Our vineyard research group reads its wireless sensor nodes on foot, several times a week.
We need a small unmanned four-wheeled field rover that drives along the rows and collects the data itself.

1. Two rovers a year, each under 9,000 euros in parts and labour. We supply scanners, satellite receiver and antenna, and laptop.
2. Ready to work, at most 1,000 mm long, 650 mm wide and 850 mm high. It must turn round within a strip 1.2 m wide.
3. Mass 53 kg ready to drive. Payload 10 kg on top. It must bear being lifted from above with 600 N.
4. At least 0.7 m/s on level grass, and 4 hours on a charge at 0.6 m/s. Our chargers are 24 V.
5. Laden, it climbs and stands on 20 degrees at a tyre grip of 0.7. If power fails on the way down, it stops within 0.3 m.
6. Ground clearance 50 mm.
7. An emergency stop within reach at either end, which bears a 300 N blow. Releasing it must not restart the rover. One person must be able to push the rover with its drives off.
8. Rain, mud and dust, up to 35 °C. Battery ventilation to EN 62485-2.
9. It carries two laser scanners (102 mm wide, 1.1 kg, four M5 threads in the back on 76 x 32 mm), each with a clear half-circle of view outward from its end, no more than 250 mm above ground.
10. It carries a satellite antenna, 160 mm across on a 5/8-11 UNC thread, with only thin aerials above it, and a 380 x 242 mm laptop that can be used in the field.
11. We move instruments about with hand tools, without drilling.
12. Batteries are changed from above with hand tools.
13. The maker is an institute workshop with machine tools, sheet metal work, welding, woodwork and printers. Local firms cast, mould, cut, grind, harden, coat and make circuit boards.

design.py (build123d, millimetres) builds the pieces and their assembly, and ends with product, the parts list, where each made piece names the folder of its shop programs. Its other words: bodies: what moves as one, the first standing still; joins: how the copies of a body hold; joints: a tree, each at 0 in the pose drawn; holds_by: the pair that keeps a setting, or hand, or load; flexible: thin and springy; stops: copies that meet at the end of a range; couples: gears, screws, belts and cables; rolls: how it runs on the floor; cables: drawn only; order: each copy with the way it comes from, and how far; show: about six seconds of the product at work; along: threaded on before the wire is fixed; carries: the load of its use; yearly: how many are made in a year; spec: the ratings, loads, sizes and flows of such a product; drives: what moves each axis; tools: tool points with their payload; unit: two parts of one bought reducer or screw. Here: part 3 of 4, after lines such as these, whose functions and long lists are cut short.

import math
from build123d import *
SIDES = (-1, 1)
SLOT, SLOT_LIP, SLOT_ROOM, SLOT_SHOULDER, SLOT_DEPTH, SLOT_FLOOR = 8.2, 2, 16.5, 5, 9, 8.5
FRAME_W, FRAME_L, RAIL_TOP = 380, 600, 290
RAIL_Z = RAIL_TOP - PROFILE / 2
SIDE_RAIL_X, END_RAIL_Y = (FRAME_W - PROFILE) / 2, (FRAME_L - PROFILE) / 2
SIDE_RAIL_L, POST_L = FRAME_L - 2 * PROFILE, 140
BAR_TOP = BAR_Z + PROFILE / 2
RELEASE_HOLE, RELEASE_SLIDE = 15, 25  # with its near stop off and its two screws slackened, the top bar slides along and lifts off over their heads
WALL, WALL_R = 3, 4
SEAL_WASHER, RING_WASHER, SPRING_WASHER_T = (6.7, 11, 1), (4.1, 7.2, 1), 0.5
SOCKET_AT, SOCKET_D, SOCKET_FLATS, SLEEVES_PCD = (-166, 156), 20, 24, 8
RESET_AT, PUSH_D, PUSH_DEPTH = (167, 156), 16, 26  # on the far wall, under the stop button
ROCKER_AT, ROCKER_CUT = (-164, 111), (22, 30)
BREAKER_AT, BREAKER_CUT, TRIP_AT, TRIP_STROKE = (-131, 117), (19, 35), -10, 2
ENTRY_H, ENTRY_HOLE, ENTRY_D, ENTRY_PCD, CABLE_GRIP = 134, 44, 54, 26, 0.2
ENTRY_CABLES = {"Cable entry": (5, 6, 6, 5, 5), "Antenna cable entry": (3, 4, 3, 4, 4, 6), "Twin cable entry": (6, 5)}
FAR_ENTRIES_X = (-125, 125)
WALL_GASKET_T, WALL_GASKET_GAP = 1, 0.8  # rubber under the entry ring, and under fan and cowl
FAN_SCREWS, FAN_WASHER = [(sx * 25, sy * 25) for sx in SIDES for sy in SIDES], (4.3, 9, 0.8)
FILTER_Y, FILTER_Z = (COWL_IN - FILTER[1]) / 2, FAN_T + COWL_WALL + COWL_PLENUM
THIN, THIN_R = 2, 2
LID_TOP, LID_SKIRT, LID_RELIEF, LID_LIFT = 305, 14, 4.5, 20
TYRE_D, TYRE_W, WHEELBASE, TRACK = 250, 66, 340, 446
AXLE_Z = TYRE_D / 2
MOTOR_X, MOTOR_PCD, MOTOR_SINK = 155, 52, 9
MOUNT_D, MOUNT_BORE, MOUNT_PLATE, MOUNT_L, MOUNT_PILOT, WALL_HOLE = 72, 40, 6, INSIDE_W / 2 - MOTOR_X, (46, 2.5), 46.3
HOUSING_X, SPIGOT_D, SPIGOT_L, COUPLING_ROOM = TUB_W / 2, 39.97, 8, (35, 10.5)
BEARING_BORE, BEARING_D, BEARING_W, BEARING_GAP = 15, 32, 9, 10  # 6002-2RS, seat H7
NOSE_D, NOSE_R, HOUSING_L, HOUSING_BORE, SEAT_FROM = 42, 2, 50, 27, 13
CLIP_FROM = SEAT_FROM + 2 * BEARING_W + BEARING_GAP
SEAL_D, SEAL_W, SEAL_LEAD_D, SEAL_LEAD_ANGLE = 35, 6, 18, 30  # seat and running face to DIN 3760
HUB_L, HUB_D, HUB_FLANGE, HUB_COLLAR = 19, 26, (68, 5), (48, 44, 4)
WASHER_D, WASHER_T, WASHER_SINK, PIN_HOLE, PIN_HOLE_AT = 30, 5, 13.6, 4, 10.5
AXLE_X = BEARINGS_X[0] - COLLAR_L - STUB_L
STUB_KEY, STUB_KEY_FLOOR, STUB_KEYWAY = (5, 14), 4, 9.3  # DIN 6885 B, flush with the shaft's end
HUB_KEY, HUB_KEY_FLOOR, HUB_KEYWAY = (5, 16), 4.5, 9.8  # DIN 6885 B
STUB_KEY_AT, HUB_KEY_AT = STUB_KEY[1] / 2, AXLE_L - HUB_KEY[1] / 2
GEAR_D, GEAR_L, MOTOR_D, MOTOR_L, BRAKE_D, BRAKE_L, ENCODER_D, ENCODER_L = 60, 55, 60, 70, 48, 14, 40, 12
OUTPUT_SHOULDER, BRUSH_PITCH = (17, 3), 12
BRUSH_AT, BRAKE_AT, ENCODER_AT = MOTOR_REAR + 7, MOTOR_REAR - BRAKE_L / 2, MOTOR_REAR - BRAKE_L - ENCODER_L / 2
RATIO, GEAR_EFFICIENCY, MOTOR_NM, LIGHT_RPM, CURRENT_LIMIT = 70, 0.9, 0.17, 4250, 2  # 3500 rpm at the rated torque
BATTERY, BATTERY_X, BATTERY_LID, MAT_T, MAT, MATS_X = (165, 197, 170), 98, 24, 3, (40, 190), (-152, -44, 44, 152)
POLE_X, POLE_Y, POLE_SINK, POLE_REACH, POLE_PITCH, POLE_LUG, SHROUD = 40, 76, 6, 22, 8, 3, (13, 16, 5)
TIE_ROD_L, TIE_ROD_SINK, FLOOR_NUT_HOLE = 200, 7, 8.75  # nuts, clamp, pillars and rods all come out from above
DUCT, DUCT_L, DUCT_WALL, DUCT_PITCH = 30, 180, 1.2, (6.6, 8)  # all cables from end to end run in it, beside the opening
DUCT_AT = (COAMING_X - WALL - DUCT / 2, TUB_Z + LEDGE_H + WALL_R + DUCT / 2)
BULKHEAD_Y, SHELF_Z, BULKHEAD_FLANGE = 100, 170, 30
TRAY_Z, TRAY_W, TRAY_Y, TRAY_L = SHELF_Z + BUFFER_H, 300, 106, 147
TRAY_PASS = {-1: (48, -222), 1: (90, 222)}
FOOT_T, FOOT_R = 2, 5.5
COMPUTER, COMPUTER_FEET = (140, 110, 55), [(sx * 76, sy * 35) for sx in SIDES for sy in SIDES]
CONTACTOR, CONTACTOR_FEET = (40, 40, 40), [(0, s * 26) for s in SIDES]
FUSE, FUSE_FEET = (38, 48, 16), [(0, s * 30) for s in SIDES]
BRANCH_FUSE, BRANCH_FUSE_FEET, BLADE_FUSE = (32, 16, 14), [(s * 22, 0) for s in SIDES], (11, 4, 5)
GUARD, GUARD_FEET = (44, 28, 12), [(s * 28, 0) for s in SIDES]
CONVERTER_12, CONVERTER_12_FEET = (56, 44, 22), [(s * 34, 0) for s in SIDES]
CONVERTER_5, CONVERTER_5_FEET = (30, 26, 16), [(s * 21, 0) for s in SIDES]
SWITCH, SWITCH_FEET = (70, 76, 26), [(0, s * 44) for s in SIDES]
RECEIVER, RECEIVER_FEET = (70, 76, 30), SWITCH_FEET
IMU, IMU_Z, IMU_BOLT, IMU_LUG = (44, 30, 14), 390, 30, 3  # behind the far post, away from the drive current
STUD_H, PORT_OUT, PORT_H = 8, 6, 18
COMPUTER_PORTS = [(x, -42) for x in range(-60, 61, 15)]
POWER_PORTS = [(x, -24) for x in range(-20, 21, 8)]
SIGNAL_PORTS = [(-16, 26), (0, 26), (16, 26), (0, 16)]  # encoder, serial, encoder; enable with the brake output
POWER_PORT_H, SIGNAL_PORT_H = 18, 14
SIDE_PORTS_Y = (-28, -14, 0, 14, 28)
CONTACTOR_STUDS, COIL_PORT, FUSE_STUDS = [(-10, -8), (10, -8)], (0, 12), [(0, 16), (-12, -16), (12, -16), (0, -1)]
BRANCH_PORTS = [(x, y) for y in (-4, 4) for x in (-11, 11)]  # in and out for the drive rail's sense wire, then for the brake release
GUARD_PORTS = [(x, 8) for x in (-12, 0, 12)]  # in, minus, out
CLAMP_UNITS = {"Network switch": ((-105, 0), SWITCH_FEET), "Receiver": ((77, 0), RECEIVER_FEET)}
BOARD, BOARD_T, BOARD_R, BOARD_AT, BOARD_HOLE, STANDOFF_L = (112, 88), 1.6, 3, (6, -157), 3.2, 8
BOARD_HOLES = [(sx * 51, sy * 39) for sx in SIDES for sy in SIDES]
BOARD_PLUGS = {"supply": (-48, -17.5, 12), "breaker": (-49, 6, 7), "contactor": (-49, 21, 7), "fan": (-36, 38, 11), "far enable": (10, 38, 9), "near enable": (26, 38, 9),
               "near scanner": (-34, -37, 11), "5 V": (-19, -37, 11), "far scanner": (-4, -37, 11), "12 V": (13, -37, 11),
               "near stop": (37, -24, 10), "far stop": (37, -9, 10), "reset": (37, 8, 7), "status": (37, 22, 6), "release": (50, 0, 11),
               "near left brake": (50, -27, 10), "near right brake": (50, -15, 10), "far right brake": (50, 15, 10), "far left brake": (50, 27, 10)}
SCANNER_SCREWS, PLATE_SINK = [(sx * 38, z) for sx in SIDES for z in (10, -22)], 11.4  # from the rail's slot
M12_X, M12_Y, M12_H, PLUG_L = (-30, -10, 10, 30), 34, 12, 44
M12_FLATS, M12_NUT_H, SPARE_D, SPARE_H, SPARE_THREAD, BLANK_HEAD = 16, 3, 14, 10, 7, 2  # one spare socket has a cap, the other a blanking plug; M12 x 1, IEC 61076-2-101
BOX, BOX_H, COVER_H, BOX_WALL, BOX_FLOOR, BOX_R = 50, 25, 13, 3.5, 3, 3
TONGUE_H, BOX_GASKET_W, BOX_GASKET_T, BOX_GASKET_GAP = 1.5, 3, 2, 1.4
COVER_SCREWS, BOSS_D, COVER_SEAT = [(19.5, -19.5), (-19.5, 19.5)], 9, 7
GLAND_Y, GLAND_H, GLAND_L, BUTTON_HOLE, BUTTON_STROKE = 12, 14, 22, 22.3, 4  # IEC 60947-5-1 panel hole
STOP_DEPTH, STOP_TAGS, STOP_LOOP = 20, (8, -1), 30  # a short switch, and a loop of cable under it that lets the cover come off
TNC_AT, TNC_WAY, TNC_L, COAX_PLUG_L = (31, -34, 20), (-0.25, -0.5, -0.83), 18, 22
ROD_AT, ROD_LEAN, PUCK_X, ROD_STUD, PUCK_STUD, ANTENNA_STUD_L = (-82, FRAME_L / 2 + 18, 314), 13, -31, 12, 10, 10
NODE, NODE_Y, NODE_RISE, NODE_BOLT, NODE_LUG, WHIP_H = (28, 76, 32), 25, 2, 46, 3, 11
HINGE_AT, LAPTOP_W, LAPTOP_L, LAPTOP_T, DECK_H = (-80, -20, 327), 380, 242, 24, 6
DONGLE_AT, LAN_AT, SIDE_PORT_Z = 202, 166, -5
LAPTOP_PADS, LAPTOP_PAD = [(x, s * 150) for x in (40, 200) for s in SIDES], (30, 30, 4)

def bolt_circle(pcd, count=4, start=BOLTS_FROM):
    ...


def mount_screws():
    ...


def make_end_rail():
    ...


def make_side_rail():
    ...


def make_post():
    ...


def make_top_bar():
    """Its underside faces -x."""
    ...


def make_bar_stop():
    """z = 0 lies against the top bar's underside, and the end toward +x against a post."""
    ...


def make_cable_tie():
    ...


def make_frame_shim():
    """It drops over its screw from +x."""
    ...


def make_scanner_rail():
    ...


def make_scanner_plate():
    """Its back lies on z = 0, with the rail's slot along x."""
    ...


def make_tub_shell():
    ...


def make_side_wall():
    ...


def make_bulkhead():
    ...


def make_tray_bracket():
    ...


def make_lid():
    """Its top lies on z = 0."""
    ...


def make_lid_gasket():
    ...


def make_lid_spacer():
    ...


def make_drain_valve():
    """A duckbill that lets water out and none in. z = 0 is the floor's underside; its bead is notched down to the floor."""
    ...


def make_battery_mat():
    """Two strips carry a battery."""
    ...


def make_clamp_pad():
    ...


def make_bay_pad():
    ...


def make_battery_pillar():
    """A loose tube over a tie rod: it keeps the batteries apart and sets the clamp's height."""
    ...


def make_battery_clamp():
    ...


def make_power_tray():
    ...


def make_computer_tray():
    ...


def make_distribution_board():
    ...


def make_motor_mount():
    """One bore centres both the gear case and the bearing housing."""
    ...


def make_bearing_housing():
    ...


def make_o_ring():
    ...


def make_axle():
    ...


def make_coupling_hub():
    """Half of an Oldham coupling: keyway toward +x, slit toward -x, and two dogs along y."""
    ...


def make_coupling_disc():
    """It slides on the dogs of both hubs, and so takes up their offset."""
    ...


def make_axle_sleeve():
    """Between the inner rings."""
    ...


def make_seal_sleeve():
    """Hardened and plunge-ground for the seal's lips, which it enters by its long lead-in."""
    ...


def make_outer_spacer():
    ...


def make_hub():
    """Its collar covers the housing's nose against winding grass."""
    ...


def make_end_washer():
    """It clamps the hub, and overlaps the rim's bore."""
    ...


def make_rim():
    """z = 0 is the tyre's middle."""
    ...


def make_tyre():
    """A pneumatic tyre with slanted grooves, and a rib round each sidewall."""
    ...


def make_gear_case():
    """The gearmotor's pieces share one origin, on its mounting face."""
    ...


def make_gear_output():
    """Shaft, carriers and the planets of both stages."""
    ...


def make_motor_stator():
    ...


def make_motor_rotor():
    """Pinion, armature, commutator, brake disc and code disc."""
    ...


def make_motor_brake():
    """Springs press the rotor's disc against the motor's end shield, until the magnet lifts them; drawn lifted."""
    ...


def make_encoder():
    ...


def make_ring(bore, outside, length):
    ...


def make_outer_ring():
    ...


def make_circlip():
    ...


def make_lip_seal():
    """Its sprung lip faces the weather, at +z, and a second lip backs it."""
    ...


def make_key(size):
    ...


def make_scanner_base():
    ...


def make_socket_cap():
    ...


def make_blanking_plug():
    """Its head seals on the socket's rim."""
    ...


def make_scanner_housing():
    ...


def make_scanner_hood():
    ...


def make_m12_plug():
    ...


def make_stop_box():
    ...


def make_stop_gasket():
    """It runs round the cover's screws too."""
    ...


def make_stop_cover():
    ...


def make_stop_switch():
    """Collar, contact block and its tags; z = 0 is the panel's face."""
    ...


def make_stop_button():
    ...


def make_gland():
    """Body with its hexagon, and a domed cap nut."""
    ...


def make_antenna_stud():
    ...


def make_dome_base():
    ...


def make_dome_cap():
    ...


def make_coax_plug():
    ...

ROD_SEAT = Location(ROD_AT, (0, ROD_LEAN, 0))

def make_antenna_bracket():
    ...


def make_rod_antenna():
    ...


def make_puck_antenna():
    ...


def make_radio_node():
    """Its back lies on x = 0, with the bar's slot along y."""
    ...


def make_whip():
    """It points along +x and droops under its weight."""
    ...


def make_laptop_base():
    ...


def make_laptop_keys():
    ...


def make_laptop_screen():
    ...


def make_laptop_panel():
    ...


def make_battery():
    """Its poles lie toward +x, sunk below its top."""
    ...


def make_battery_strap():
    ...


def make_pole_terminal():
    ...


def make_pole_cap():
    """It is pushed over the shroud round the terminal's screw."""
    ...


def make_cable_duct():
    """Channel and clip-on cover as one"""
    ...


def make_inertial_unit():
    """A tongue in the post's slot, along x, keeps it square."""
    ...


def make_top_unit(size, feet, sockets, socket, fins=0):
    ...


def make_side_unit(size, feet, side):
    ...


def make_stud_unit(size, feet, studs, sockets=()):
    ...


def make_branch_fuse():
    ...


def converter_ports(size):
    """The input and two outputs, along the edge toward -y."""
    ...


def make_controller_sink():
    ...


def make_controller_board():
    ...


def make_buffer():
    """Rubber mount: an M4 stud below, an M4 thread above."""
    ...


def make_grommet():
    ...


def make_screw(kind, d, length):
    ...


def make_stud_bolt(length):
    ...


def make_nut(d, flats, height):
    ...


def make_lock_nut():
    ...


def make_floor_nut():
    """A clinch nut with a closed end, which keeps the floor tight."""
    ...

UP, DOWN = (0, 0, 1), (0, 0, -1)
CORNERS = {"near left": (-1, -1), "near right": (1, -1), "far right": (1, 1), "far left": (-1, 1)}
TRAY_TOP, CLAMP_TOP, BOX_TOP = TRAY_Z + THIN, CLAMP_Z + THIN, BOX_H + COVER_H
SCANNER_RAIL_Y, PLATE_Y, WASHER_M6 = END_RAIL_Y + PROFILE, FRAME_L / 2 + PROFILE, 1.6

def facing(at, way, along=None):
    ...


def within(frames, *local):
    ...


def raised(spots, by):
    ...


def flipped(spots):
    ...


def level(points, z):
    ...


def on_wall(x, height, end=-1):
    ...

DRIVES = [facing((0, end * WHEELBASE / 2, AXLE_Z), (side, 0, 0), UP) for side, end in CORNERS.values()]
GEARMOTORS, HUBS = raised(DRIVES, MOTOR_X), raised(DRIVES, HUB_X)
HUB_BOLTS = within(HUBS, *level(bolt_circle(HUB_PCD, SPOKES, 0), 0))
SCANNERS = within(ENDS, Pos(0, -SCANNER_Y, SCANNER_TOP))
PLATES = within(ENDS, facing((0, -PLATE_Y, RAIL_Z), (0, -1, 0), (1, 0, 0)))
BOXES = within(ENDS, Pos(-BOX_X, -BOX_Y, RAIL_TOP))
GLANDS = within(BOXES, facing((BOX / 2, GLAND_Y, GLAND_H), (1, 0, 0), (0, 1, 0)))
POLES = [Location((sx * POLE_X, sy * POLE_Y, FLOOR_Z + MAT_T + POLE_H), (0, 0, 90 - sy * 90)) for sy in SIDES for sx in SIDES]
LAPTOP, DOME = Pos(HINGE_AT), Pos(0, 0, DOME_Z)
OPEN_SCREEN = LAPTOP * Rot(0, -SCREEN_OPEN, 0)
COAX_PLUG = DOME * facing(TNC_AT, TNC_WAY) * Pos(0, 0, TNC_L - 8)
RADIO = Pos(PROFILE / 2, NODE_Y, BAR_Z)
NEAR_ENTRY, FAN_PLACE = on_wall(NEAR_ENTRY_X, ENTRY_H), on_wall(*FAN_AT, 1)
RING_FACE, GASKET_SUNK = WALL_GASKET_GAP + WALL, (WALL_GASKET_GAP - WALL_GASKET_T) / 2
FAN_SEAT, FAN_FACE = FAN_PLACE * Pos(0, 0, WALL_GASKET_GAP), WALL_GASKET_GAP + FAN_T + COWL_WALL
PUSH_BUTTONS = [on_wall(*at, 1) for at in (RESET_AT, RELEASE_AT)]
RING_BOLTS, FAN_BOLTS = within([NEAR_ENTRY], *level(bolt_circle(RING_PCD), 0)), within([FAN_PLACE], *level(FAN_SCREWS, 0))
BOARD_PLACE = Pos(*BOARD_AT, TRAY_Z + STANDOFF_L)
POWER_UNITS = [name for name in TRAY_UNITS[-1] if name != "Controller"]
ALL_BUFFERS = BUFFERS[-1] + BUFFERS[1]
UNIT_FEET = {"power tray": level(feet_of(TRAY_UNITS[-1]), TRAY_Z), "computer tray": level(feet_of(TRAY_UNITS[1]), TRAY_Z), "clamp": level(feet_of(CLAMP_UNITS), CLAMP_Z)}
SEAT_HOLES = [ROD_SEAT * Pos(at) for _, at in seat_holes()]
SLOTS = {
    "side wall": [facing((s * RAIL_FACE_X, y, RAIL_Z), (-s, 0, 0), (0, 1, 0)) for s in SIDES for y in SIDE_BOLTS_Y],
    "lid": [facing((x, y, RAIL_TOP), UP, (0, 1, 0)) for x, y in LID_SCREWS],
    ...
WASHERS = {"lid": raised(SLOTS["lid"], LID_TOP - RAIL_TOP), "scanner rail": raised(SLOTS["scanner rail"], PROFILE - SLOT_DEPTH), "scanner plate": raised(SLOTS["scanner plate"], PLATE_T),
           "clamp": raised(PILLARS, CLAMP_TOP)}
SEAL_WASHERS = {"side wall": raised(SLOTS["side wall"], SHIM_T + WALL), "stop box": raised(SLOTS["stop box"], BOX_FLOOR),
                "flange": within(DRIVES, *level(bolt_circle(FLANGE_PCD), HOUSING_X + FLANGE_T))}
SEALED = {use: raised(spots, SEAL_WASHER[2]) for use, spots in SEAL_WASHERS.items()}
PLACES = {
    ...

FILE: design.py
    "Circlip": raised(DRIVES, HOUSING_X + CLIP_FROM),
    "Lip seal": raised(DRIVES, HOUSING_X + HOUSING_L - SEAL_W),
    "Hub key": within(DRIVES, Pos(HUB_KEY_FLOOR, 0, AXLE_X + HUB_KEY_AT)),
    "Hub": HUBS,
    "Rim": raised(DRIVES, TRACK / 2),
    "Tyre": [facing((side * TRACK / 2, end * WHEELBASE / 2, AXLE_Z), (1, 0, 0), UP) for side, end in CORNERS.values()],
    "End washer": raised(HUBS, HUB_L),
    **{name: SCANNERS for name in ("Scanner housing", "Scanner base", "Scanner hood")},
    "Ethernet plug": within(SCANNERS, Pos(M12_X[0], M12_Y, M12_H - 8)),
    "Power plug": within(SCANNERS, Pos(M12_X[-1], M12_Y, M12_H - 8)),
    "Blanking plug": within(SCANNERS, Pos(M12_X[1], M12_Y, SPARE_H)),
    "Socket cap": within(SCANNERS, Pos(M12_X[2], M12_Y, M12_H - 7)),
    "Stop box": BOXES,
    "Stop cover": raised(BOXES, BOX_H),
    "Stop gasket": raised(BOXES, BOX_H + TONGUE_H + (BOX_GASKET_GAP - BOX_GASKET_T) / 2),
    "Stop switch": raised(BOXES, BOX_TOP),
    "Stop button": raised(BOXES, BOX_TOP),
    "Stop nut": flipped(raised(BOXES, BOX_TOP - WALL)),
    "Gland": GLANDS,
    "Gland nut": flipped(raised(GLANDS, -BOX_WALL)),
    "Antenna stud": [Pos(0, 0, BAR_TOP)],
    "Stud bolt": [Pos(0, 0, BAR_TOP + 12)],
    "Dome base": [DOME],
    "Dome cap": [DOME],
    "Coax plug": [COAX_PLUG],
    "Antenna bracket": [ROD_SEAT],
    "Rod antenna": SEAT_HOLES[:1],
    "Puck antenna": SEAT_HOLES[1:],
    "Rod nut": flipped(raised(SEAT_HOLES[:1], -WALL)),
    "Puck nut": flipped(raised(SEAT_HOLES[1:], -WALL)),
    "Radio node": [RADIO],
    "Whip antenna": [RADIO * Pos(NODE[0], 0, WHIP_H)],
    "Laptop base": [LAPTOP],
    "Laptop keys": [LAPTOP],
    "Laptop screen": [OPEN_SCREEN],
    "Laptop panel": [OPEN_SCREEN],
    "Serial adapter": [LAPTOP * Pos(DONGLE_AT, -LAPTOP_W / 2, SIDE_PORT_Z)],
    "Network plug": [LAPTOP * Pos(LAN_AT, -LAPTOP_W / 2, SIDE_PORT_Z)],
    "Laptop pad": within([LAPTOP], *level(LAPTOP_PADS, DECK_H - LAPTOP_T)),
    "Entry gasket": raised([NEAR_ENTRY], GASKET_SUNK),
    "Entry ring": raised([NEAR_ENTRY], WALL_GASKET_GAP),
    "Cable entry": raised([NEAR_ENTRY], RING_FACE),
    "Antenna cable entry": [on_wall(FAR_ENTRIES_X[0], ENTRY_H, 1)],
    "Twin cable entry": [on_wall(FAR_ENTRIES_X[1], ENTRY_H, 1)],
    "Fan gasket": raised([FAN_PLACE], GASKET_SUNK),
    "Fan": [FAN_SEAT],
    "Fan cowl": [FAN_SEAT],
    "Air filter": [FAN_SEAT * Pos(0, FILTER_Y, FILTER_Z)],
    "Reset button": PUSH_BUTTONS[:1],
    "Release button": PUSH_BUTTONS[1:],
    "Reset nut": flipped(raised(PUSH_BUTTONS[:1], -WALL)),
    "Release nut": flipped(raised(PUSH_BUTTONS[1:], -WALL)),
    "Charging socket": [on_wall(*SOCKET_AT)],
    "Socket nut": flipped(raised([on_wall(*SOCKET_AT)], -WALL)),
    "Rocker switch": [on_wall(*ROCKER_AT)],
    "Breaker": [on_wall(*BREAKER_AT)],
    "Breaker button": [on_wall(*BREAKER_AT)],
    "Slot nut": SLOTS,
    "Washer M6": WASHERS,
    "Sealing washer": SEAL_WASHERS,
    "Ring washer": raised(RING_BOLTS, RING_FACE),
    "Fan washer": raised(FAN_BOLTS, FAN_FACE),
    "Pole washer": raised(POLES, POLE_LUG),
    "Clinch nut": {"shelf": flipped(level(ALL_BUFFERS, SHELF_Z - WALL)), "end wall": flipped(raised(RING_BOLTS + FAN_BOLTS, -WALL)), **{use: flipped(spots) for use, spots in UNIT_FEET.items()}},
    "Standoff": within([Pos(*BOARD_AT, TRAY_Z)], *level(BOARD_HOLES, 0)),
    "Profile screw": {"frame": [facing((sx * SIDE_RAIL_X, sy * (SIDE_RAIL_L / 2 + SLOT_LIP), RAIL_Z), (0, sy, 0)) for sx in SIDES for sy in SIDES],
                      "post": [facing((0, sy * END_RAIL_Y, RAIL_TOP + POST_L / 2 + sz * (POST_L / 2 + SLOT_LIP)), (0, 0, sz)) for sy in SIDES for sz in SIDES]},
    "Button screw M6x10": {"antenna bracket": raised(SLOTS["antenna bracket"], WALL), "radio node": raised(SLOTS["radio node"], NODE_LUG), "pole": raised(POLES, POLE_LUG + SPRING_WASHER_T),
                           "inertial unit": raised(SLOTS["inertial unit"], IMU_LUG), "bar stop": raised(SLOTS["bar stop"], WALL)},
    "Button screw M6x12": SEALED["stop box"],
    "Button screw M6x14": SEALED["side wall"],
    "Button screw M6x16": raised(WASHERS["scanner plate"], WASHER_M6),
    "Button screw M4x12": {"mount": within(DRIVES, *level(mount_screws(), HOUSING_X)), "entry ring": raised(RING_BOLTS, RING_FACE + RING_WASHER[2])},
    "Fan screw": raised(FAN_BOLTS, FAN_FACE + FAN_WASHER[2]),
    "Lid screw": raised(WASHERS["lid"], WASHER_M6),
    "Scanner rail screw": raised(WASHERS["scanner rail"], WASHER_M6),
    "Scanner screw": flipped(within(PLATES, *level(SCANNER_SCREWS, 0))),
    "Flange screw": SEALED["flange"],
    "Motor screw": within(GEARMOTORS, *level(bolt_circle(MOTOR_PCD, 4, 0), MOUNT_PLATE)),
    "Hub screw": flipped(HUB_BOLTS),
    "Wheel screw": raised(HUBS, HUB_L + WASHER_T - 0.08),
    "Unit screw": {use: raised(spots, THIN + FOOT_T) for use, spots in UNIT_FEET.items()},
    "Tray screw": level(ALL_BUFFERS, TRAY_TOP),
    "Board screw": within([BOARD_PLACE], *level(BOARD_HOLES, BOARD_T)),
    "Cover screw": within(BOXES, *level(COVER_SCREWS, BOX_H + COVER_SEAT)),
}


def listed(piece, use=None):
    """(name, place) for the copies of a piece, or for those of one use."""
    uses = PLACES[piece] if isinstance(PLACES[piece], dict) else {None: PLACES[piece]}
    spots = [(key, at) for key, group in uses.items() for at in group]
    return [(f"{piece}-{k + 1}", at) for k, (key, at) in enumerate(spots) if use in (None, key)]


def copies(piece, shape):
    return [at * shape for _, at in listed(piece)]


# ---- Cables

def point(piece, k, *local):
    return (listed(piece)[k][1] * Pos(*local)).position


def lead(d, finish, *corners, bend=0):
    """A cable along straight runs, with its corners rounded to four diameters, or to 'bend' if that is more, as far as the runs allow."""
    points = [Vector(p) for p in corners]
    runs = [b - a for a, b in zip(points, points[1:])]
    needs = [0, *[max(bend, 4 * d) * math.tan(math.radians(a.get_angle(b)) / 2) for a, b in zip(runs, runs[1:])], 0]
    fits = [min(1, run.length / max(a + b, 1e-6)) for run, a, b in zip(runs, needs, needs[1:])]
    cuts = [0, *[need * min(a, b) for need, a, b in zip(needs[1:], fits, fits[1:])], 0]
    through = []
    for k, run in enumerate(runs):
        way = run.normalized()
        for at in (points[k] + way * cuts[k], points[k + 1] - way * cuts[k + 1]):
            if not through or (at - Vector(through[-1][1])).length > 1:
                through.append(["chassis", [round(v, 1) for v in at], [round(v, 3) for v in way]])
    return {"d": d, "finish": finish, "through": through}


def rise(port, z):
    """From a socket that faces up, to a height."""
    return [port, Vector(port.X, port.Y, z)]


def drop(port, z):
    return rise(port, z)[::-1]


def hop(a, b, z, *via):
    return [*rise(a, z), *[(x, y, z) for x, y in via], *drop(b, z)]


def leaving(piece, k, at, way, reach):
    """From a socket, straight out."""
    return [point(piece, k, *at), point(piece, k, *(Vector(at) + Vector(way) * reach))]


def inward(piece, way, outside, inside):
    """Through one way of a cable entry."""
    x, y = bolt_circle(ENTRY_PCD, len(ENTRY_CABLES[piece]), 90)[way]
    return [point(piece, 0, x, y, z) for z in (6 + outside, 6, -WALL - 4, -WALL - 4 - inside)]


def board(plug, shift=0):
    x, y, high = BOARD_PLUGS[plug]
    return point("Distribution board", 0, x, y + shift, BOARD_T + high)


def power(k, pin):
    return point("Controller board", k, *POWER_PORTS[pin], POWER_PORT_H)


def signal(k, pin):
    return point("Controller board", k, *SIGNAL_PORTS[pin], SIGNAL_PORT_H)


def computer(port):
    return point("Computer", 0, *COMPUTER_PORTS[port], COMPUTER[2] + PORT_OUT)


def converter(volts, port):
    size = CONVERTER_12 if volts == 12 else CONVERTER_5
    return point(f"Converter {volts} V", 0, *converter_ports(size)[port], size[2] + PORT_OUT)


def network(port, reach):
    return leaving("Network switch", 0, (SWITCH[0] / 2 + PORT_OUT, SIDE_PORTS_Y[port], PORT_H), (1, 0, 0), reach)


def receiver(port, reach):
    return leaving("Receiver", 0, (-RECEIVER[0] / 2 - PORT_OUT, SIDE_PORTS_Y[port], PORT_H), (-1, 0, 0), reach)


def pole(k, way, reach):
    return leaving("Pole terminal", k, (way * POLE_PITCH, POLE_REACH, 6), (0, 1, 0), reach)


def blade(piece, depth, side, reach):
    return leaving(piece, 0, (0, side * 7, -depth - STUD_H), DOWN, reach)


def charger(sleeve, reach):
    return leaving("Charging socket", 0, (*bolt_circle(SLEEVES_PCD, 3, 90)[sleeve], -14 - PORT_OUT), DOWN, reach)


def plug(piece, k, reach):
    return leaving(piece, k, (0, 0, PLUG_L), UP, reach)


def stop_lead(k, reach):
    """From the switch's tags, once round the box and out through the gland."""
    front, back, right = GLAND_Y - STOP_LOOP, GLAND_Y, STOP_TAGS[0] + 3
    loop = [(right, STOP_TAGS[1]), (right, front), (right - STOP_LOOP, front), (right - STOP_LOOP, back), (BOX / 2 + GLAND_L, back), (BOX / 2 + GLAND_L + reach, back)]
    return [point("Stop box", k, x, y, GLAND_H) for x, y in loop]


def node(port, reach):
    return leaving("Radio node", 0, (NODE[0] / 2, 26 * (port - 1), NODE_RISE - NODE[2] / 2 - PORT_OUT), DOWN, reach)


def ducted(column, row, near, far):
    """One lane of the duct, from its near mouth to its far one."""
    x, z = DUCT_AT[0] + (column - 1.5) * DUCT_PITCH[0], DUCT_AT[1] + (row - 1) * DUCT_PITCH[1]
    return [(x, -DUCT_L / 2 - near, z), (x, DUCT_L / 2 + far, z)]


def under_tray(k, port, low, dx, dy, high):
    """From a socket on a wheel's motor, under its tray and up through the grommet."""
    x, y = TRAY_PASS[list(CORNERS.values())[k][1]]
    return [*rise(port, low), (x + dx, y + dy, low), (x + dx, y + dy, high)]


def drive_lead(k, which, low, dx, dy, high):
    """A wheel's motor plus, motor minus or encoder lead, to its controller."""
    side, end = list(CORNERS.values())[k]
    unit, channel = (end + 1) // 2, side * -end
    d, colour, port, terminal = [
        *[(2.4, colour, point("Motor stator", k, MOTOR_D / 2 + 1, s * BRUSH_PITCH / 2, BRUSH_AT), power(unit, 2 + 2 * channel + (s > 0))) for s, colour in zip(SIDES, (RED, BLACK))],
        (3.5, GREY, point("Encoder", k, ENCODER_D / 2 + 3, 0, ENCODER_AT), signal(unit, 1 + channel))][which]
    return lead(d, colour, *under_tray(k, port, low, dx, dy, high), *drop(terminal, high))

def brake_lead(k, low, dx, dy, high, over, *via):
    """A wheel's brake, to its plug on the board."""
    port = point("Motor brake", k, BRAKE_D / 2 + 3, 0, BRAKE_AT)
    return lead(3, BLACK, *under_tray(k, port, low, dx, dy, high), *via, *drop(board(f"{list(CORNERS)[k]} brake"), over))


def push_button(piece, reach):
    return leaving(piece, 0, (0, 0, -PUSH_DEPTH), DOWN, reach)


RED, BLACK, GREY, YELLOW, PALE = "red rubber", "black rubber", "grey rubber", "#c8b04a rubber", "#c9c59a rubber"
LOOSE = 60  # outside, the cables hang in wide bows
FUSE_IN, DRIVE_FUSE, CHARGE_FUSE, SMALL_FUSE = [point("Main fuse", 0, *at, FUSE[2] + STUD_H) for at in FUSE_STUDS]
BUS, DRIVE_BUS = [point("Contactor", 0, *at, CONTACTOR[2] + STUD_H) for at in CONTACTOR_STUDS]
SENSE_IN, SENSE_OUT, RELEASE_IN, RELEASE_OUT = [point("Branch fuse", 0, *at, BRANCH_FUSE[2] + PORT_OUT) for at in BRANCH_PORTS]
GUARD_IN, GUARD_MINUS, GUARD_OUT = [point("Battery guard", 0, *at, GUARD[2] + PORT_OUT) for at in GUARD_PORTS]

# Rails
#   24 V battery, two 12.8 V 50 Ah lithium iron phosphate in series, 6 mm2 leads to the fuse block: 40 A for the drives, 15 A for the charging socket (2.5 mm2), 10 A for the electronics (1.5 mm2).
#   24 V drives, 14 A rated and 28 A peak: 20 A breaker, 60 A contactor, two dual controllers; the far one's plus and minus run as a pair. Each motor (3.5 A rated, limited to 7 A)
#     has two 1.5 mm2 wires to its channel. Its encoder (5 V) and its winding's thermistor share a six-core cable to that channel's input, which cuts the current back at 110 C.
#   24 V brakes, 0.25 A each: a two-core cable from each to the board. There an axle's pair is fed through one diode by its controller's brake output, which has its current
#     from the enable line alone, and through another by the release button. A controller drops its brakes at rest, at any fault and when commands cease. The springs then hold
#     28 N m a wheel. Laden (58 kg, 213 high) on 30 degrees the lower axle carries 425 N and the upper 68: the lower brakes hold 448 N, more than their tyres' 297 N at a grip of 0.7,
#     so 345 N stand against a pull of 285. Down 20 degrees, with 50 ms of delay and the rotors' inertia, it stops from 0.8 m/s in 0.2 m.
#   24 V brake release, 1 A: from the charging socket's stud (2.5 mm2) through a 2 A branch fuse (0.33 mm2 behind it), ahead of rocker switch, breaker and battery guard. While the
#     button is held, the rover can be pushed, up to its own top speed; its second contact opens the stop circuit. With dead batteries, the charger on its socket lifts the brakes.
#   24 V electronics, 5.3 A: rocker switch, battery guard, distribution board with five fuses: each scanner 0.5 A, 12 V converter 2.7 A, 5 V converter 0.3 A, stop circuit 1.2 A;
#     fan 0.13 A. After 30 s under 24 V the guard sheds this whole rail, and with it the stop circuit and the drives, until the batteries are charged past 26 V.
#     The computer reads the voltage from the controllers, and parks and shuts down before that, at 24.8 V.
#   Stop circuit, 24 V: the release button, the breaker's auxiliary contact and both stop buttons, with two contacts each, hold a relay on the board. It precharges the drive rail,
#     and a second relay then feeds the contactor's coil, both enable lines, the reset button's lamp and an input of the computer. A stop or an open breaker cuts the drives and sets
#     the brakes. They stay so until the reset button is pressed, which a welded contactor blocks, and the computer, which stays on, then waits for a new start command.
#     The precharge and sense wire leaves the drive rail's stud in 2.5 mm2, which the breaker covers, and goes through the other 2 A branch fuse to the board in 0.33 mm2.
#   Fan: fed by the rocker switch, and by the charger's pilot sleeve while it charges. About 18 m3/h keep the inside within 15 K of the air.
#   12 V, 5 A: computer and satellite receiver. 5 V, 1.2 A: network switch and radio node. The inertial unit is fed by its USB cable;
#     the drive rail's field at its compass is 0.1 uT an ampere, which the computer takes off by the controllers' current readings.
#   Data: Ethernet from the switch to both scanners, computer and laptop; serial from the computer to both controllers, receiver, inertial unit and node;
#     coaxial cables from dome and rod antenna to the receiver, and from the puck to the computer. The laptop has its own battery.
CABLES = [
    # battery and drive rails
    lead(5.5, BLACK, *pole(2, 0, 20), *pole(3, 0, 20)[::-1]),
    lead(5.5, RED, *pole(0, 0, 11), *drop(FUSE_IN, 224)),
    lead(5.5, RED, *rise(DRIVE_FUSE, 244), (-111, -195, 223), *blade("Breaker", 30, 1, 11)[::-1]),
    lead(5.5, RED, *blade("Breaker", 30, -1, 14), (-146, -195, 209), (-145, -198, 248), *drop(BUS, 249)),
    lead(5.5, RED, *hop(DRIVE_BUS, power(0, 2), 260)),
    lead(5.5, RED, *rise(DRIVE_BUS, 244), (-26, -162, 263), *ducted(2, 0, 22, 32), (146, 175, 236), *drop(power(1, 2), 225)),
    lead(5.5, BLACK, *pole(1, 0, 14), *drop(power(0, 3), 224)),
    lead(5.5, BLACK, *pole(1, -1, 28), *ducted(1, 0, 19, 7), (110, 154, 246), *drop(power(1, 3), 231)),
    lead(3.6, RED, *charger(1, 13), (-142, -220, 225), *drop(CHARGE_FUSE, 220)),
    lead(3.6, BLACK, *charger(2, 9), (-107, -219, 238), (8, -143, 248), *pole(1, 1, 22)[::-1]),
    # motors, encoders and brakes
    drive_lead(0, 0, 173, -1, 5, 206), drive_lead(0, 1, 170, 6, 4, 211), drive_lead(0, 2, 159, -7, -1, 227),
    drive_lead(1, 0, 173, 2, 0, 211), drive_lead(1, 1, 167, 8, 1, 206), drive_lead(1, 2, 162, 3, -7, 218),
    drive_lead(2, 0, 170, -4, -3, 209), drive_lead(2, 1, 170, -4, -6, 209), drive_lead(2, 2, 163, 6, 1, 222),
    drive_lead(3, 0, 167, 1, 1, 206), drive_lead(3, 1, 170, -7, -2, 206), drive_lead(3, 2, 160, -3, 4, 215),
    brake_lead(0, 163, -6, 3, 214, 214),
    brake_lead(1, 162, 5, -2, 218, 218),
    brake_lead(2, 162, 4, -4, 240, 244, *ducted(3, 1.75, 43, 40)[::-1], (110, -150, 280)),
    brake_lead(3, 163, -7, 3, 230, 215, *ducted(3, 2.25, 27, 19)[::-1], (113, -162, 284)),
    # brake release
    lead(3.6, RED, *hop(CHARGE_FUSE, RELEASE_IN, 222)),
    lead(1.6, RED, *hop(RELEASE_OUT, board("supply", -7.5), 214, (-54, -163))),
    lead(3.5, BLACK, *rise(board("release"), 214), *ducted(3, 1.25, 40, 19), (47, 156, 274), (-73, 200, 266), *push_button("Release button", 9)[::-1]),
    # electronics rail and fan
    lead(2.6, RED, *rise(SMALL_FUSE, 222), (-106, -182, 227), (-135, -197, 208), *blade("Rocker switch", 20, 1, 8)[::-1]),
    lead(2.6, RED, *blade("Rocker switch", 20, -1, 16), (-152, -199, 203), (-117, -213, 222), *drop(GUARD_IN, 220)),
    lead(2.6, RED, *hop(GUARD_OUT, board("supply", 7.5), 221)),
    lead(1.6, BLACK, *hop(GUARD_MINUS, board("supply", 2.5), 212)),
    lead(2.6, BLACK, *hop(power(0, 3), board("supply", 2.5), 210, (98, -179))),
    lead(2.6, RED, *charger(0, 7), (-139, -222, 233), *drop(board("supply", -2.5), 207)),
    lead(3, BLACK, *rise(board("fan"), 246), *ducted(2, 2, 37, 6), (84, 172, 246), *leaving("Fan", 0, (0, 8, 0), DOWN, 6)[::-1]),
    lead(4, BLACK, *hop(board("12 V"), converter(12, 0), 223)),
    lead(4, BLACK, *hop(board("5 V"), converter(5, 0), 215)),
    lead(4, BLACK, *rise(converter(12, 1), 248), *ducted(0, 1, 16, 6), *drop(computer(8), 265)),
    lead(4, BLACK, *rise(converter(12, 2), 257), (31, -62, 292), *receiver(1, 16)[::-1]),
    lead(3, BLACK, *rise(converter(5, 1), 242), (-6, -71, 280), *network(2, 17)[::-1]),
    # stop circuit
    lead(3, BLACK, *blade("Breaker", 30, 0, 9), (-112, -206, 196), *drop(board("breaker"), 210)),
    lead(4, BLACK, *hop(board("contactor", 1), point("Contactor", 0, *COIL_PORT, CONTACTOR[2] + PORT_OUT), 239)),
    lead(3.6, RED, *rise(DRIVE_BUS, 246), (-118, -140, 252), *drop(SENSE_IN, 246)),
    lead(1.6, RED, *hop(SENSE_OUT, board("contactor", -2.5), 212)),
    lead(3, BLACK, *hop(board("near enable"), signal(0, 3), 228)),
    lead(3, BLACK, *rise(board("far enable"), 237), *ducted(3, 0, 30, 18), *drop(signal(1, 3), 231)),
    lead(3, GREY, *rise(board("status"), 228), *ducted(1, 1, 8, 13), *drop(computer(7), 253)),
    lead(3, BLACK, *rise(board("reset"), 248), *ducted(3, 0.75, 24, 8), (147, 169, 253), *push_button("Reset button", 6)[::-1]),
    # data inside
    lead(4, GREY, *network(3, 30), (-39, 98, 268), *drop(computer(3), 255)),
    lead(4, GREY, *receiver(3, 9), (8, 43, 275), *drop(computer(4), 255)),
    lead(3.5, GREY, *rise(signal(0, 1), 233), *ducted(0, 0, 6, 6), *drop(computer(6), 251)),
    lead(3.5, GREY, *hop(signal(1, 1), computer(5), 268)),
    # near end: scanner, stop button, dome and laptop
    lead(6, BLACK, *plug("Ethernet plug", 0, 24), (-90, -350, 392), (-114, -345, 335), (-111, -335, 263), *inward("Cable entry", 1, 32, 27),
         (-58, -177, 271), (-43, -96, 280), *network(0, 19)[::-1], bend=LOOSE),
    lead(6, BLACK, *plug("Power plug", 0, 27), (-30, -342, 395), (-84, -340, 335), (-96, -340, 262), *inward("Cable entry", 2, 52, 22),
         (-56, -223, 232), (-46, -206, 250), *drop(board("near scanner"), 221), bend=LOOSE),
    lead(5, "#b8323c rubber", *stop_lead(0, 20), (-100, -320, 291), (-92, -320, 246), *inward("Cable entry", 0, 22, 27), (-37, -182, 233), *drop(board("near stop"), 228), bend=LOOSE),
    lead(5, YELLOW, *leaving("Coax plug", 0, (0, 0, COAX_PLUG_L), UP, 10), (0, -138, 474), (-24, -228, 462), (-54, -295, 392), (-72, -345, 332), (-72, -351, 262),
         *inward("Cable entry", 3, 41, 20), (-36, -213, 247), (-13, -201, 279), (5, -74, 274), *receiver(0, 20)[::-1], bend=LOOSE),
    lead(5, PALE, *leaving("Network plug", 0, (0, -18, 0), (0, -1, 0), 22), (20, -250, 312), (-50, -260, 311), (-78, -283, 312), (-92, -311, 297), (-84, -317, 236),
         *inward("Cable entry", 4, 19, 14), (-54, -199, 266), (-42, -81, 272), *network(1, 31)[::-1], bend=LOOSE),
    # far end: scanner, stop button, antennas and inertial unit
    lead(6, BLACK, *plug("Power plug", 1, 32), (-110, 360, 402), (-156, 356, 320), (-145, 341, 262), *inward("Antenna cable entry", 5, 20, 22),
         (-102, 236, 259), (7, 189, 286), *ducted(0, 2, 28, 30)[::-1], *drop(board("far scanner"), 293), bend=LOOSE),
    lead(6, BLACK, *plug("Ethernet plug", 1, 22), (85, 356, 388), (122, 350, 325), (127, 340, 250), *inward("Twin cable entry", 0, 18, 24),
         (97, 216, 249), (-18, 142, 265), (-30, 77, 289), *network(4, 22)[::-1], bend=LOOSE),
    lead(5, "#b8323c rubber", *stop_lead(1, 20), (100, 320, 291), (104, 318, 225), *inward("Twin cable entry", 1, 7, 12), (124, 142, 263), *ducted(2, 1, 47, 5)[::-1],
         *drop(board("far stop"), 298), bend=LOOSE),
    lead(4, BLACK, *leaving("Rod antenna", 0, (0, 0, -ANTENNA_STUD_L), DOWN, 9), (-110, 315, 247), *inward("Antenna cable entry", 1, 7, 16), (-82, 223, 270), (-12, 126, 280),
         (9, 59, 282), *receiver(4, 21)[::-1], bend=LOOSE),
    lead(3, BLACK, *leaving("Puck antenna", 0, (0, 0, -ANTENNA_STUD_L), DOWN, 24), *inward("Antenna cable entry", 0, 11, 14), (-117, 210, 232), *drop(computer(0), 257), bend=LOOSE),
    lead(3, BLACK, *leaving("Inertial unit", 0, (0, 0, IMU[2] + PORT_OUT), UP, 14), (-50, 336, 372), (-108, 342, 330), (-111, 325, 215),
         *inward("Antenna cable entry", 2, 16, 9), (-93, 197, 243), *drop(computer(2), 274), bend=LOOSE),
    # radio node: data, supply, and the laptop's monitor lead with its slack
    lead(4, YELLOW, *node(2, 14), (-20, 73, 403), (-62, 83, 440), (-60, 110, 482), (-8, 150, 474), (-40, 230, 470), (-128, 334, 400), (-162, 343, 300), (-140, 333, 210),
         *inward("Antenna cable entry", 4, 14, 35), (-102, 169, 251), *drop(computer(1), 270), bend=LOOSE),
    lead(4, YELLOW, *node(1, 14), (-30, 60, 416), (-78, 150, 400), (-100, 235, 340), (-150, 300, 345), (-149, 353, 299), (-120, 344, 216), *inward("Antenna cable entry", 3, 51, 39),
         (-85, 202, 263), (-22, 200, 263), *ducted(1, 2, 21, 49)[::-1], *drop(converter(5, 2), 274), bend=LOOSE),
    lead(3, BLACK, *node(0, 12), (52, -40, 395), (58, -120, 345), (75, -175, 336.5), (105, -110, 337), (125, 15, 338), (156, -15, 338), (168, -130, 337), (135, -185, 340),
         (100, -70, 345), (62, 20, 400), (40, -70, 446), (15, -150, 472), (-25, -156, 461), (-44, -150, 385), (-15, -170, 342), (100, -196, 337), (175, -200, 337), (180, -262, 324),
         *leaving("Serial adapter", 0, (0, -28, 0), (0, -1, 0), 22)[::-1], bend=LOOSE),
]


# ---- Order of assembly

def names(piece, use=None):
    return [name for name, _ in listed(piece, use)]


def share(items, k, count):
    size = len(items) // count
    return items[k * size:(k + 1) * size]


def put(what, way=None, travel=0):
    what = [what] if isinstance(what, str) else what
    return {"put": what, "from": [round(v, 4) for v in way], "travel": travel} if way else {"put": what}


def moved(what, *path):
    return {"put": [what], "path": [list(move) for move in path]}


def group(name, steps, way, travel):
    return [{"group": name, "steps": steps}, put("@" + name, way, travel)]


def fit(piece, use=None, travel=30, part=(0, 1), axis=UP):
    """Each copy comes in along its own axis; those that face one way share a step."""
    ways = {}
    for name, at in share(listed(piece, use), *part):
        ways.setdefault(tuple(round(v, 4) + 0.0 for v in (at * Pos(axis)).position - at.position), []).append(name)
    return [put(what, way, travel) for way, what in ways.items()]


def slide_in(use, travel, part=(0, 1), way=1):
    return fit("Slot nut", use, travel, part, (way, 0, 0))


def of_wheel(piece, k, use=None):
    return share(names(piece, use), k, 4)


def shelf_steps(k):
    nuts = share(names("Clinch nut", "shelf"), k, 2)
    return [*group(f"bulkhead {k + 1}", [put(f"Bulkhead-{k + 1}"), put(nuts[:2], DOWN, 10)], UP, 240),
            *group(f"tray bracket {k + 1}", [put(f"Tray bracket-{k + 1}"), put(nuts[2:], DOWN, 10)], (0, 1 - 2 * k, 0), 60)]


def side_rail_steps(k):
    steps = [put(f"Side rail-{k + 1}"), *slide_in("side wall", 520, (k, 2)), *slide_in("lid", 520, (k, 2)), *fit("Profile screw", "frame", 25, (k, 2))]
    return group(f"side rail {k + 1}", steps, (SIDES[k], 0, 0), 40)


def drive_steps(k):
    side, n, part = list(CORNERS.values())[k][0], k + 1, (k, 4)
    out, back = (side, 0, 0), (-side, 0, 0)

    def coupling(use):
        return [*fit("Coupling key", use, 10, part, (1, 0, 0)), *fit("Coupling hub", use, 20, part), *fit("Coupling screw", use, 20, part)]

    motor = [put([f"{piece}-{n}" for piece in GEARMOTOR]), *coupling("motor"), put(f"Motor mount-{n}", out, 30), *fit("Motor screw", None, 40, part)]
    outer, inner = [of_wheel(piece, k) for piece in ("Bearing outer ring", "Bearing inner ring")]
    bearing = [put(f"Bearing housing-{n}"), put([outer[0], inner[0]], out, 45), put([f"Outer spacer-{n}", f"Axle sleeve-{n}"], out, 35), put([outer[1], inner[1]], out, 25),
               put(f"Circlip-{n}", out, 15), *group(f"axle {n}", [put(f"Axle-{n}"), *coupling("axle")], back, 90), put(f"Lip seal-{n}", out, 30), put(f"Seal sleeve-{n}", out, 35),
               put(f"Hub key-{n}", UP, 10), put(f"Coupling disc-{n}", back, 15), put(f"Flange O-ring-{n}", back, 15)]
    return [{"group": f"motor {n}", "steps": motor}, moved(f"@motor {n}", (-3 * side, 0, 0), (0, 0, 85), (-30 * side, 0, 0), (0, 0, 140)), *fit("Button screw M4x12", "mount", 20, part),
            *group(f"bearing unit {n}", bearing, out, 40), *fit("Sealing washer", "flange", 10, part), *fit("Flange screw", part=part)]


def wheel_steps(k):
    side, n, part = list(CORNERS.values())[k][0], k + 1, (k, 4)
    out, back = (side, 0, 0), (-side, 0, 0)
    wheel = [put([f"Rim-{n}", f"Tyre-{n}"]), put(f"Hub-{n}", back, 60), *fit("Hub screw", part=part)]
    return [*group(f"wheel {n}", wheel, out, 70), put(f"End washer-{n}", out, 10), *fit("Wheel screw", part=part)]


def tray_steps(k, piece, use, units):
    steps = [put(f"{piece}-1"), *fit("Clinch nut", use, 10), put(f"Tray grommet-{k + 1}", UP, 10), put([f"Controller sink-{k + 1}", f"Controller board-{k + 1}"], UP, 40),
             put([f"{unit}-1" for unit in units], UP, 60), *fit("Unit screw", use)]
    if k == 0:
        steps[2:2] = [put(names("Standoff"), DOWN, 12)]
        steps += [put("Distribution board-1", UP, 40), *fit("Board screw")]
    return [*group(use, steps, UP, 140), *fit("Tray screw", part=(k, 2))]


def end_steps(k):
    n, part, out, inboard = k + 1, (k, 2), (0, SIDES[k], 0), (0, -SIDES[k], 0)
    scanner = [put([f"{piece}-{n}" for piece in SCANNER]), put(f"Scanner plate-{n}", inboard, 20), *fit("Scanner screw", part=part)]
    box = [put(f"Stop box-{n}"), *fit("Gland", None, 15, part), *fit("Gland nut", None, 10, part)]
    cover = [put(f"Stop cover-{n}"), put([f"Stop switch-{n}", f"Stop button-{n}"], UP, 35), *fit("Stop nut", part=part), put(f"Stop gasket-{n}", DOWN, 25)]
    return [*slide_in("scanner rail", 240, part), put(f"Scanner rail-{n}", out, 20), *fit("Washer M6", "scanner rail", 15, part), *fit("Scanner rail screw", None, 35, part),
            *slide_in("scanner plate", 40, (2 * k, 4), -1), *slide_in("scanner plate", 40, (2 * k + 1, 4)), *group(f"scanner {n}", scanner, out, 30),
            *fit("Washer M6", "scanner plate", 10, part), *fit("Button screw M6x16", None, 20, part), put([f"{piece}-{n}" for piece in SOCKET_PIECES], UP, 15),
            *slide_in("stop box", 50, part, -1), *group(f"stop box {n}", box, UP, 30), *fit("Sealing washer", "stop box", 40, part), *fit("Button screw M6x12", None, 40, part),
            *group(f"stop cover {n}", cover, UP, 30), *fit("Cover screw", part=part)]


def battery_step(n, shift):
    """Hanging from its strap, it is lowered beside the duct and set under its ledge; the right one goes in first and comes out last."""
    return {"put": [f"Battery-{n}", f"Battery strap-{n}"], "path": [[shift, 0, 2], [0, 0, 240]]}


GEARMOTOR = ("Gear case", "Gear output", "Motor stator", "Motor rotor", "Motor brake", "Encoder")
SCANNER = ("Scanner housing", "Scanner base", "Scanner hood")
SOCKET_PIECES = ("Ethernet plug", "Blanking plug", "Socket cap", "Power plug")
LAPTOP_PIECES = ("Laptop base", "Laptop keys", "Laptop screen", "Laptop panel")
ORDER = [
    put("Tub shell-1"), *fit("Floor nut"), *fit("Clinch nut", "end wall", 10), *shelf_steps(0), *shelf_steps(1), put("Side wall-1", (-1, 0, 0), 50), put("Side wall-2", (1, 0, 0), 50),
    *group("rim frame", [put(names("End rail")), *side_rail_steps(0), *side_rail_steps(1)], UP, 60),
    *fit("Sealing washer", "side wall", 10), *fit("Button screw M6x14", travel=15), put(names("Frame shim"), UP, 35),
    *[step for k in range(4) for step in drive_steps(k)],
    *fit("Drain valve", travel=10), *fit("Entry gasket"), *fit("Entry ring"), *fit("Ring washer"), *fit("Button screw M4x12", "entry ring"), *[step for entry in ENTRY_CABLES for step in fit(entry)],
    *fit("Fan gasket"), *group("fan", [put("Fan cowl-1"), put("Fan-1", (0, -1, 0), 30)], (0, 1, 0), 60), *fit("Fan washer"), *fit("Fan screw", travel=60), put("Air filter-1", DOWN, 80),
    *fit("Reset button", travel=40), *fit("Release button", travel=40), *[moved(name, (0, -40, 0), (50 * side, 0, 0), (0, 0, 120)) for name, side in zip(("Reset nut-1", "Release nut-1"), SIDES)],
    *fit("Charging socket"), moved("Socket nut-1", (0, 40, 0), (50, 0, 0), (0, 0, 120)), *fit("Rocker switch", travel=40), put(["Breaker-1", "Breaker button-1"], (0, -1, 0), 50),
    *[moved(name, (0, 0, 5), (-x / 2, 0, 0), (0, 0, 240)) for name, x in zip(names("Battery mat"), MATS_X)],
    *[moved(name, (0, -20 * end, 0), (0, 0, 170)) for name, end in zip(names("Bay pad"), SIDES)], put(names("Rubber mount"), UP, 140),
    *tray_steps(0, "Power tray", "power tray", POWER_UNITS), *tray_steps(1, "Computer tray", "computer tray", ("Computer",)),
    put("Cable duct-1", (-1, 0, 0), 30), battery_step(2, -60), battery_step(1, 28), put(names("Tie rod"), UP, 240), put(names("Battery pillar"), UP, 240),
    *group("clamp", [put("Battery clamp-1"), *fit("Clinch nut", "clamp", 10), put(names("Clamp pad"), DOWN, 10), put([f"{unit}-1" for unit in CLAMP_UNITS], UP, 40), *fit("Unit screw", "clamp")], UP, 60),
    *fit("Washer M6", "clamp"), *fit("Clamp nut"),
    put(names("Pole terminal"), UP, 60), *fit("Pole washer"), *fit("Button screw M6x10", "pole"), *fit("Pole cap"),
    *group("near post", [put("Post-1"), *fit("Profile screw", "post", 25, (0, 2))], (1, 0, 0), 220),
    *group("far post", [put("Post-2"), *slide_in("inertial unit", 90), *fit("Profile screw", "post", 25, (1, 2))], (1, 0, 0), 220), *fit("Inertial unit"), *fit("Button screw M6x10", "inertial unit"),
    {"group": "top bar", "steps": [put("Top bar-1"), put("Cable tie-1", (0, -1, 0), 280), *slide_in("bar stop", 80)]},
    moved("@top bar", (0, -RELEASE_SLIDE, 0), (0, 0, 40)), *fit("Bar stop"), *fit("Button screw M6x10", "bar stop"), *slide_in("dome", 320), *slide_in("radio node", 340), *fit("Stud bolt"), *fit("Antenna stud"),
    put(["Dome base-1", "Dome cap-1"], UP, 30), *fit("Coax plug", travel=10),
    *group("radio node", [put("Radio node-1"), put("Whip antenna-1", (1, 0, 0), 10)], (1, 0, 0), 30), *fit("Button screw M6x10", "radio node"),
    *end_steps(0), *end_steps(1), *slide_in("antenna bracket", 110, way=-1),
    *group("antennas", [put("Antenna bracket-1"), *fit("Rod antenna"), *fit("Puck antenna"), *fit("Rod nut", travel=12), *fit("Puck nut", travel=12)], (0, 1, 0), 60),
    *fit("Button screw M6x10", "antenna bracket"),
    *[step for k in range(4) for step in wheel_steps(k)],
    {"group": "lid", "steps": [put("Lid-1"), put(names("Lid spacer"), DOWN, 20), put("Lid gasket-1", DOWN, 20), put(names("Laptop pad"), UP, 20)]},
    moved("@lid", (0, 0, LID_LIFT), (FRAME_W + 20, 0, 0)), *fit("Washer M6", "lid"), *fit("Lid screw"),
    {"group": "laptop", "steps": [put([f"{piece}-1" for piece in LAPTOP_PIECES])]}, moved("@laptop", (0, 0, 6), (-FRAME_W, 0, 0)), put(["Serial adapter-1", "Network plug-1"], (0, -1, 0), 15),
]


# ---- The product

def made(folder, material, finish):
    return {"folder": folder, "material": material, "finish": finish}


def bought(name, finish, material, grams, *threads):
    return {"bought": name, "finish": finish, "material": material, "grams": grams, **({"threads": list(threads)} if threads else {})}


def thread(male, d, pitch, start, end):
    return {"male": male, "d": d, "pitch": pitch, "from": list(start), "to": list(end)}


def along_z(male, d, pitch, start, end, at=(0, 0)):
    return thread(male, d, pitch, (*at, start), (*at, end))


def pairs(a, b, how):
    """Each copy of b is joined to its copy of a."""
    return [[name, a[k * len(a) // len(b)], how] for k, name in enumerate(b)]


SHEET, BAR, SECTION, STAINLESS, HARD_STAINLESS = "aluminium 5052-H32", "aluminium 6061-T6", "aluminium 6063-T6", "stainless steel 303", "stainless steel 420"
MOTOR_NAME = "planetary gearbox motor 24 V 62 W 3500 rpm, 70:1 reducer, with spring-applied brake 0.4 N m 6 W and its varistor, winding thermistor and 500-pulse encoder"
WHEEL_NAME = "pneumatic wheel 10 x 2.50-7, 100 kg, on a ribbed five-spoke rim with five moulded-in M5 nuts"
BATTERY_NAME = "lithium iron phosphate battery 12.8 V 50 Ah, 50 A, with its own protection circuit, fit for two in series, with a carrying strap"
SCANNER_NAME = "laser scanner LMS111, 270 deg 20 m, 24 V 10 W, IP67"
CONTROLLER_NAME = "dual-channel motor controller 24 V 2 x 25 A with encoder, thermistor and enable inputs and a brake output that switches plus, 2 A"
STOP_NAME = "short emergency stop button 22 mm (EAO 84 type), latching, two normally closed contacts, 24 V 3 A, IP65"
DOME_NAME, LAPTOP_NAME, BREAKER_NAME = "GNSS dome antenna AG25, 5/8-11 mount, TNC socket", "laptop 15.6 inch with torque hinge and own battery", "sealed panel circuit breaker switch 24 V 20 A with auxiliary contact"
TNC = facing(TNC_AT, TNC_WAY)
WHEEL_PIECES = ("Gear output", "Coupling disc", "Axle", "Bearing inner ring", "Axle sleeve", "Seal sleeve", "Hub key", "Hub", "Hub screw", "Rim", "Tyre", "End washer", "Wheel screw")
COUPLING_PIECES = ("Coupling key", "Coupling hub", "Coupling screw")
WHEELS = [f"{corner} wheel" for corner in CORNERS]
ROTORS = [f"{corner} rotor" for corner in CORNERS]
AXES = [[side * TRACK / 2, end * WHEELBASE / 2, AXLE_Z] for side, end in CORNERS.values()]
WHEEL_NM = MOTOR_NM * RATIO * GEAR_EFFICIENCY
STOPS = ("near stop", "far stop")

if __name__ == "__main__":
    assembly = Compound(children=[
        *copies("Tub shell", make_tub_shell()),  # Tub shell
        *copies("Side wall", make_side_wall()),  # Side wall
        *copies("Bulkhead", make_bulkhead()),  # Bulkhead
        *copies("Tray bracket", make_tray_bracket()),  # Tray bracket
        *copies("End rail", make_end_rail()),  # End rail
        *copies("Side rail", make_side_rail()),  # Side rail
        *copies("Post", make_post()),  # Post
        *copies("Top bar", make_top_bar()),  # Top bar
        *copies("Cable tie", make_cable_tie()),  # Cable tie
        *copies("Bar stop", make_bar_stop()),  # Bar stop
        *copies("Frame shim", make_frame_shim()),  # Frame shim
        *copies("Scanner rail", make_scanner_rail()),  # Scanner rail
        *copies("Scanner plate", make_scanner_plate()),  # Scanner plate
        *copies("Lid", make_lid()),  # Lid
        *copies("Lid gasket", make_lid_gasket()),  # Lid gasket
        *copies("Lid spacer", make_lid_spacer()),  # Lid spacer
        *copies("Battery mat", make_battery_mat()),  # Battery mat
        *copies("Bay pad", make_bay_pad()),  # Bay pad
        *copies("Battery", make_battery()),  # Battery
        *copies("Battery strap", make_battery_strap()),  # Battery strap
        *copies("Pole terminal", make_pole_terminal()),  # Pole terminal
        *copies("Pole cap", make_pole_cap()),  # Pole cap
        *copies("Battery pillar", make_battery_pillar()),  # Battery pillar
        *copies("Floor nut", make_floor_nut()),  # Floor nut
        *copies("Drain valve", make_drain_valve()),  # Drain valve
        *copies("Tie rod", make_stud_bolt(TIE_ROD_L)),  # Tie rod
        *copies("Clamp nut", make_lock_nut()),  # Clamp nut
        *copies("Cable duct", make_cable_duct()),  # Cable duct
        *copies("Battery clamp", make_battery_clamp()),  # Battery clamp
        *copies("Clamp pad", make_clamp_pad()),  # Clamp pad
        *copies("Power tray", make_power_tray()),  # Power tray
        *copies("Computer tray", make_computer_tray()),  # Computer tray
        *copies("Rubber mount", make_buffer()),  # Rubber mount
        *copies("Tray grommet", make_grommet()),  # Tray grommet
        *copies("Distribution board", make_distribution_board()),  # Distribution board
        *copies("Controller sink", make_controller_sink()),  # Controller sink
        *copies("Controller board", make_controller_board()),  # Controller board
        *copies("Contactor", make_stud_unit(CONTACTOR, CONTACTOR_FEET, CONTACTOR_STUDS, [COIL_PORT])),  # Contactor
        *copies("Main fuse", make_stud_unit(FUSE, FUSE_FEET, FUSE_STUDS)),  # Main fuse
        *copies("Branch fuse", make_branch_fuse()),  # Branch fuse
        *copies("Battery guard", make_top_unit(GUARD, GUARD_FEET, GUARD_PORTS, (8, 8))),  # Battery guard
        *copies("Converter 12 V", make_top_unit(CONVERTER_12, CONVERTER_12_FEET, converter_ports(CONVERTER_12), (8, 8), 4)),  # Converter 12 V
        *copies("Converter 5 V", make_top_unit(CONVERTER_5, CONVERTER_5_FEET, converter_ports(CONVERTER_5), (8, 8))),  # Converter 5 V
        *copies("Computer", make_top_unit(COMPUTER, COMPUTER_FEET, COMPUTER_PORTS, (13, 12), 11)),  # Computer
        *copies("Network switch", make_side_unit(SWITCH, SWITCH_FEET, 1)),  # Network switch
        *copies("Receiver", make_side_unit(RECEIVER, RECEIVER_FEET, -1)),  # Receiver
        *copies("Inertial unit", make_inertial_unit()),  # Inertial unit
        *copies("Gear case", make_gear_case()),  # Gear case
        *copies("Gear output", make_gear_output()),  # Gear output
        *copies("Motor stator", make_motor_stator()),  # Motor stator
        *copies("Motor rotor", make_motor_rotor()),  # Motor rotor
        *copies("Motor brake", make_motor_brake()),  # Motor brake
        *copies("Encoder", make_encoder()),  # Encoder
        *copies("Motor mount", make_motor_mount()),  # Motor mount
        *copies("Coupling hub", make_coupling_hub()),  # Coupling hub
        *copies("Coupling screw", make_screw("cap", 4, 12)),  # Coupling screw
        *copies("Coupling disc", make_coupling_disc()),  # Coupling disc
        *copies("Coupling key", make_key(STUB_KEY)),  # Coupling key
        *copies("Axle", make_axle()),  # Axle
        *copies("Flange O-ring", make_o_ring()),  # Flange O-ring
        *copies("Bearing housing", make_bearing_housing()),  # Bearing housing
        *copies("Bearing outer ring", make_outer_ring()),  # Bearing outer ring
        *copies("Bearing inner ring", make_ring(BEARING_BORE, 20.4, BEARING_W)),  # Bearing inner ring
        *copies("Axle sleeve", make_axle_sleeve()),  # Axle sleeve
        *copies("Seal sleeve", make_seal_sleeve()),  # Seal sleeve
        *copies("Outer spacer", make_outer_spacer()),  # Outer spacer
        *copies("Circlip", make_circlip()),  # Circlip
        *copies("Lip seal", make_lip_seal()),  # Lip seal
        *copies("Hub key", make_key(HUB_KEY)),  # Hub key
        *copies("Hub", make_hub()),  # Hub
        *copies("Rim", make_rim()),  # Rim
        *copies("Tyre", make_tyre()),  # Tyre
        *copies("End washer", make_end_washer()),  # End washer
        *copies("Scanner housing", make_scanner_housing()),  # Scanner housing
        *copies("Scanner base", make_scanner_base()),  # Scanner base
        *copies("Scanner hood", make_scanner_hood()),  # Scanner hood
        *copies("Ethernet plug", make_m12_plug()),  # Ethernet plug
        *copies("Power plug", make_m12_plug()),  # Power plug
        *copies("Blanking plug", make_blanking_plug()),  # Blanking plug
        *copies("Socket cap", make_socket_cap()),  # Socket cap
        *copies("Stop box", make_stop_box()),  # Stop box
        *copies("Stop cover", make_stop_cover()),  # Stop cover
        *copies("Stop gasket", make_stop_gasket()),  # Stop gasket
        *copies("Stop switch", make_stop_switch()),  # Stop switch
        *copies("Stop button", make_stop_button()),  # Stop button
        *copies("Stop nut", make_nut(22, 26, 4)),  # Stop nut
        *copies("Gland", make_gland()),  # Gland
        *copies("Gland nut", make_nut(12, 15, 4)),  # Gland nut
        *copies("Antenna stud", make_antenna_stud()),  # Antenna stud
        *copies("Stud bolt", make_stud_bolt(20)),  # Stud bolt
        *copies("Dome base", make_dome_base()),  # Dome base
        *copies("Dome cap", make_dome_cap()),  # Dome cap
        *copies("Coax plug", make_coax_plug()),  # Coax plug
        *copies("Antenna bracket", make_antenna_bracket()),  # Antenna bracket
        *copies("Rod antenna", make_rod_antenna()),  # Rod antenna
        *copies("Puck antenna", make_puck_antenna()),  # Puck antenna
        *copies("Rod nut", make_nut(ROD_STUD, 16, 4)),  # Rod nut
        *copies("Puck nut", make_nut(PUCK_STUD, 13, 4)),  # Puck nut
        *copies("Radio node", make_radio_node()),  # Radio node
        *copies("Whip antenna", make_whip()),  # Whip antenna
        *copies("Laptop base", make_laptop_base()),  # Laptop base
        *copies("Laptop keys", make_laptop_keys()),  # Laptop keys
        *copies("Laptop screen", make_laptop_screen()),  # Laptop screen
        *copies("Laptop panel", make_laptop_panel()),  # Laptop panel
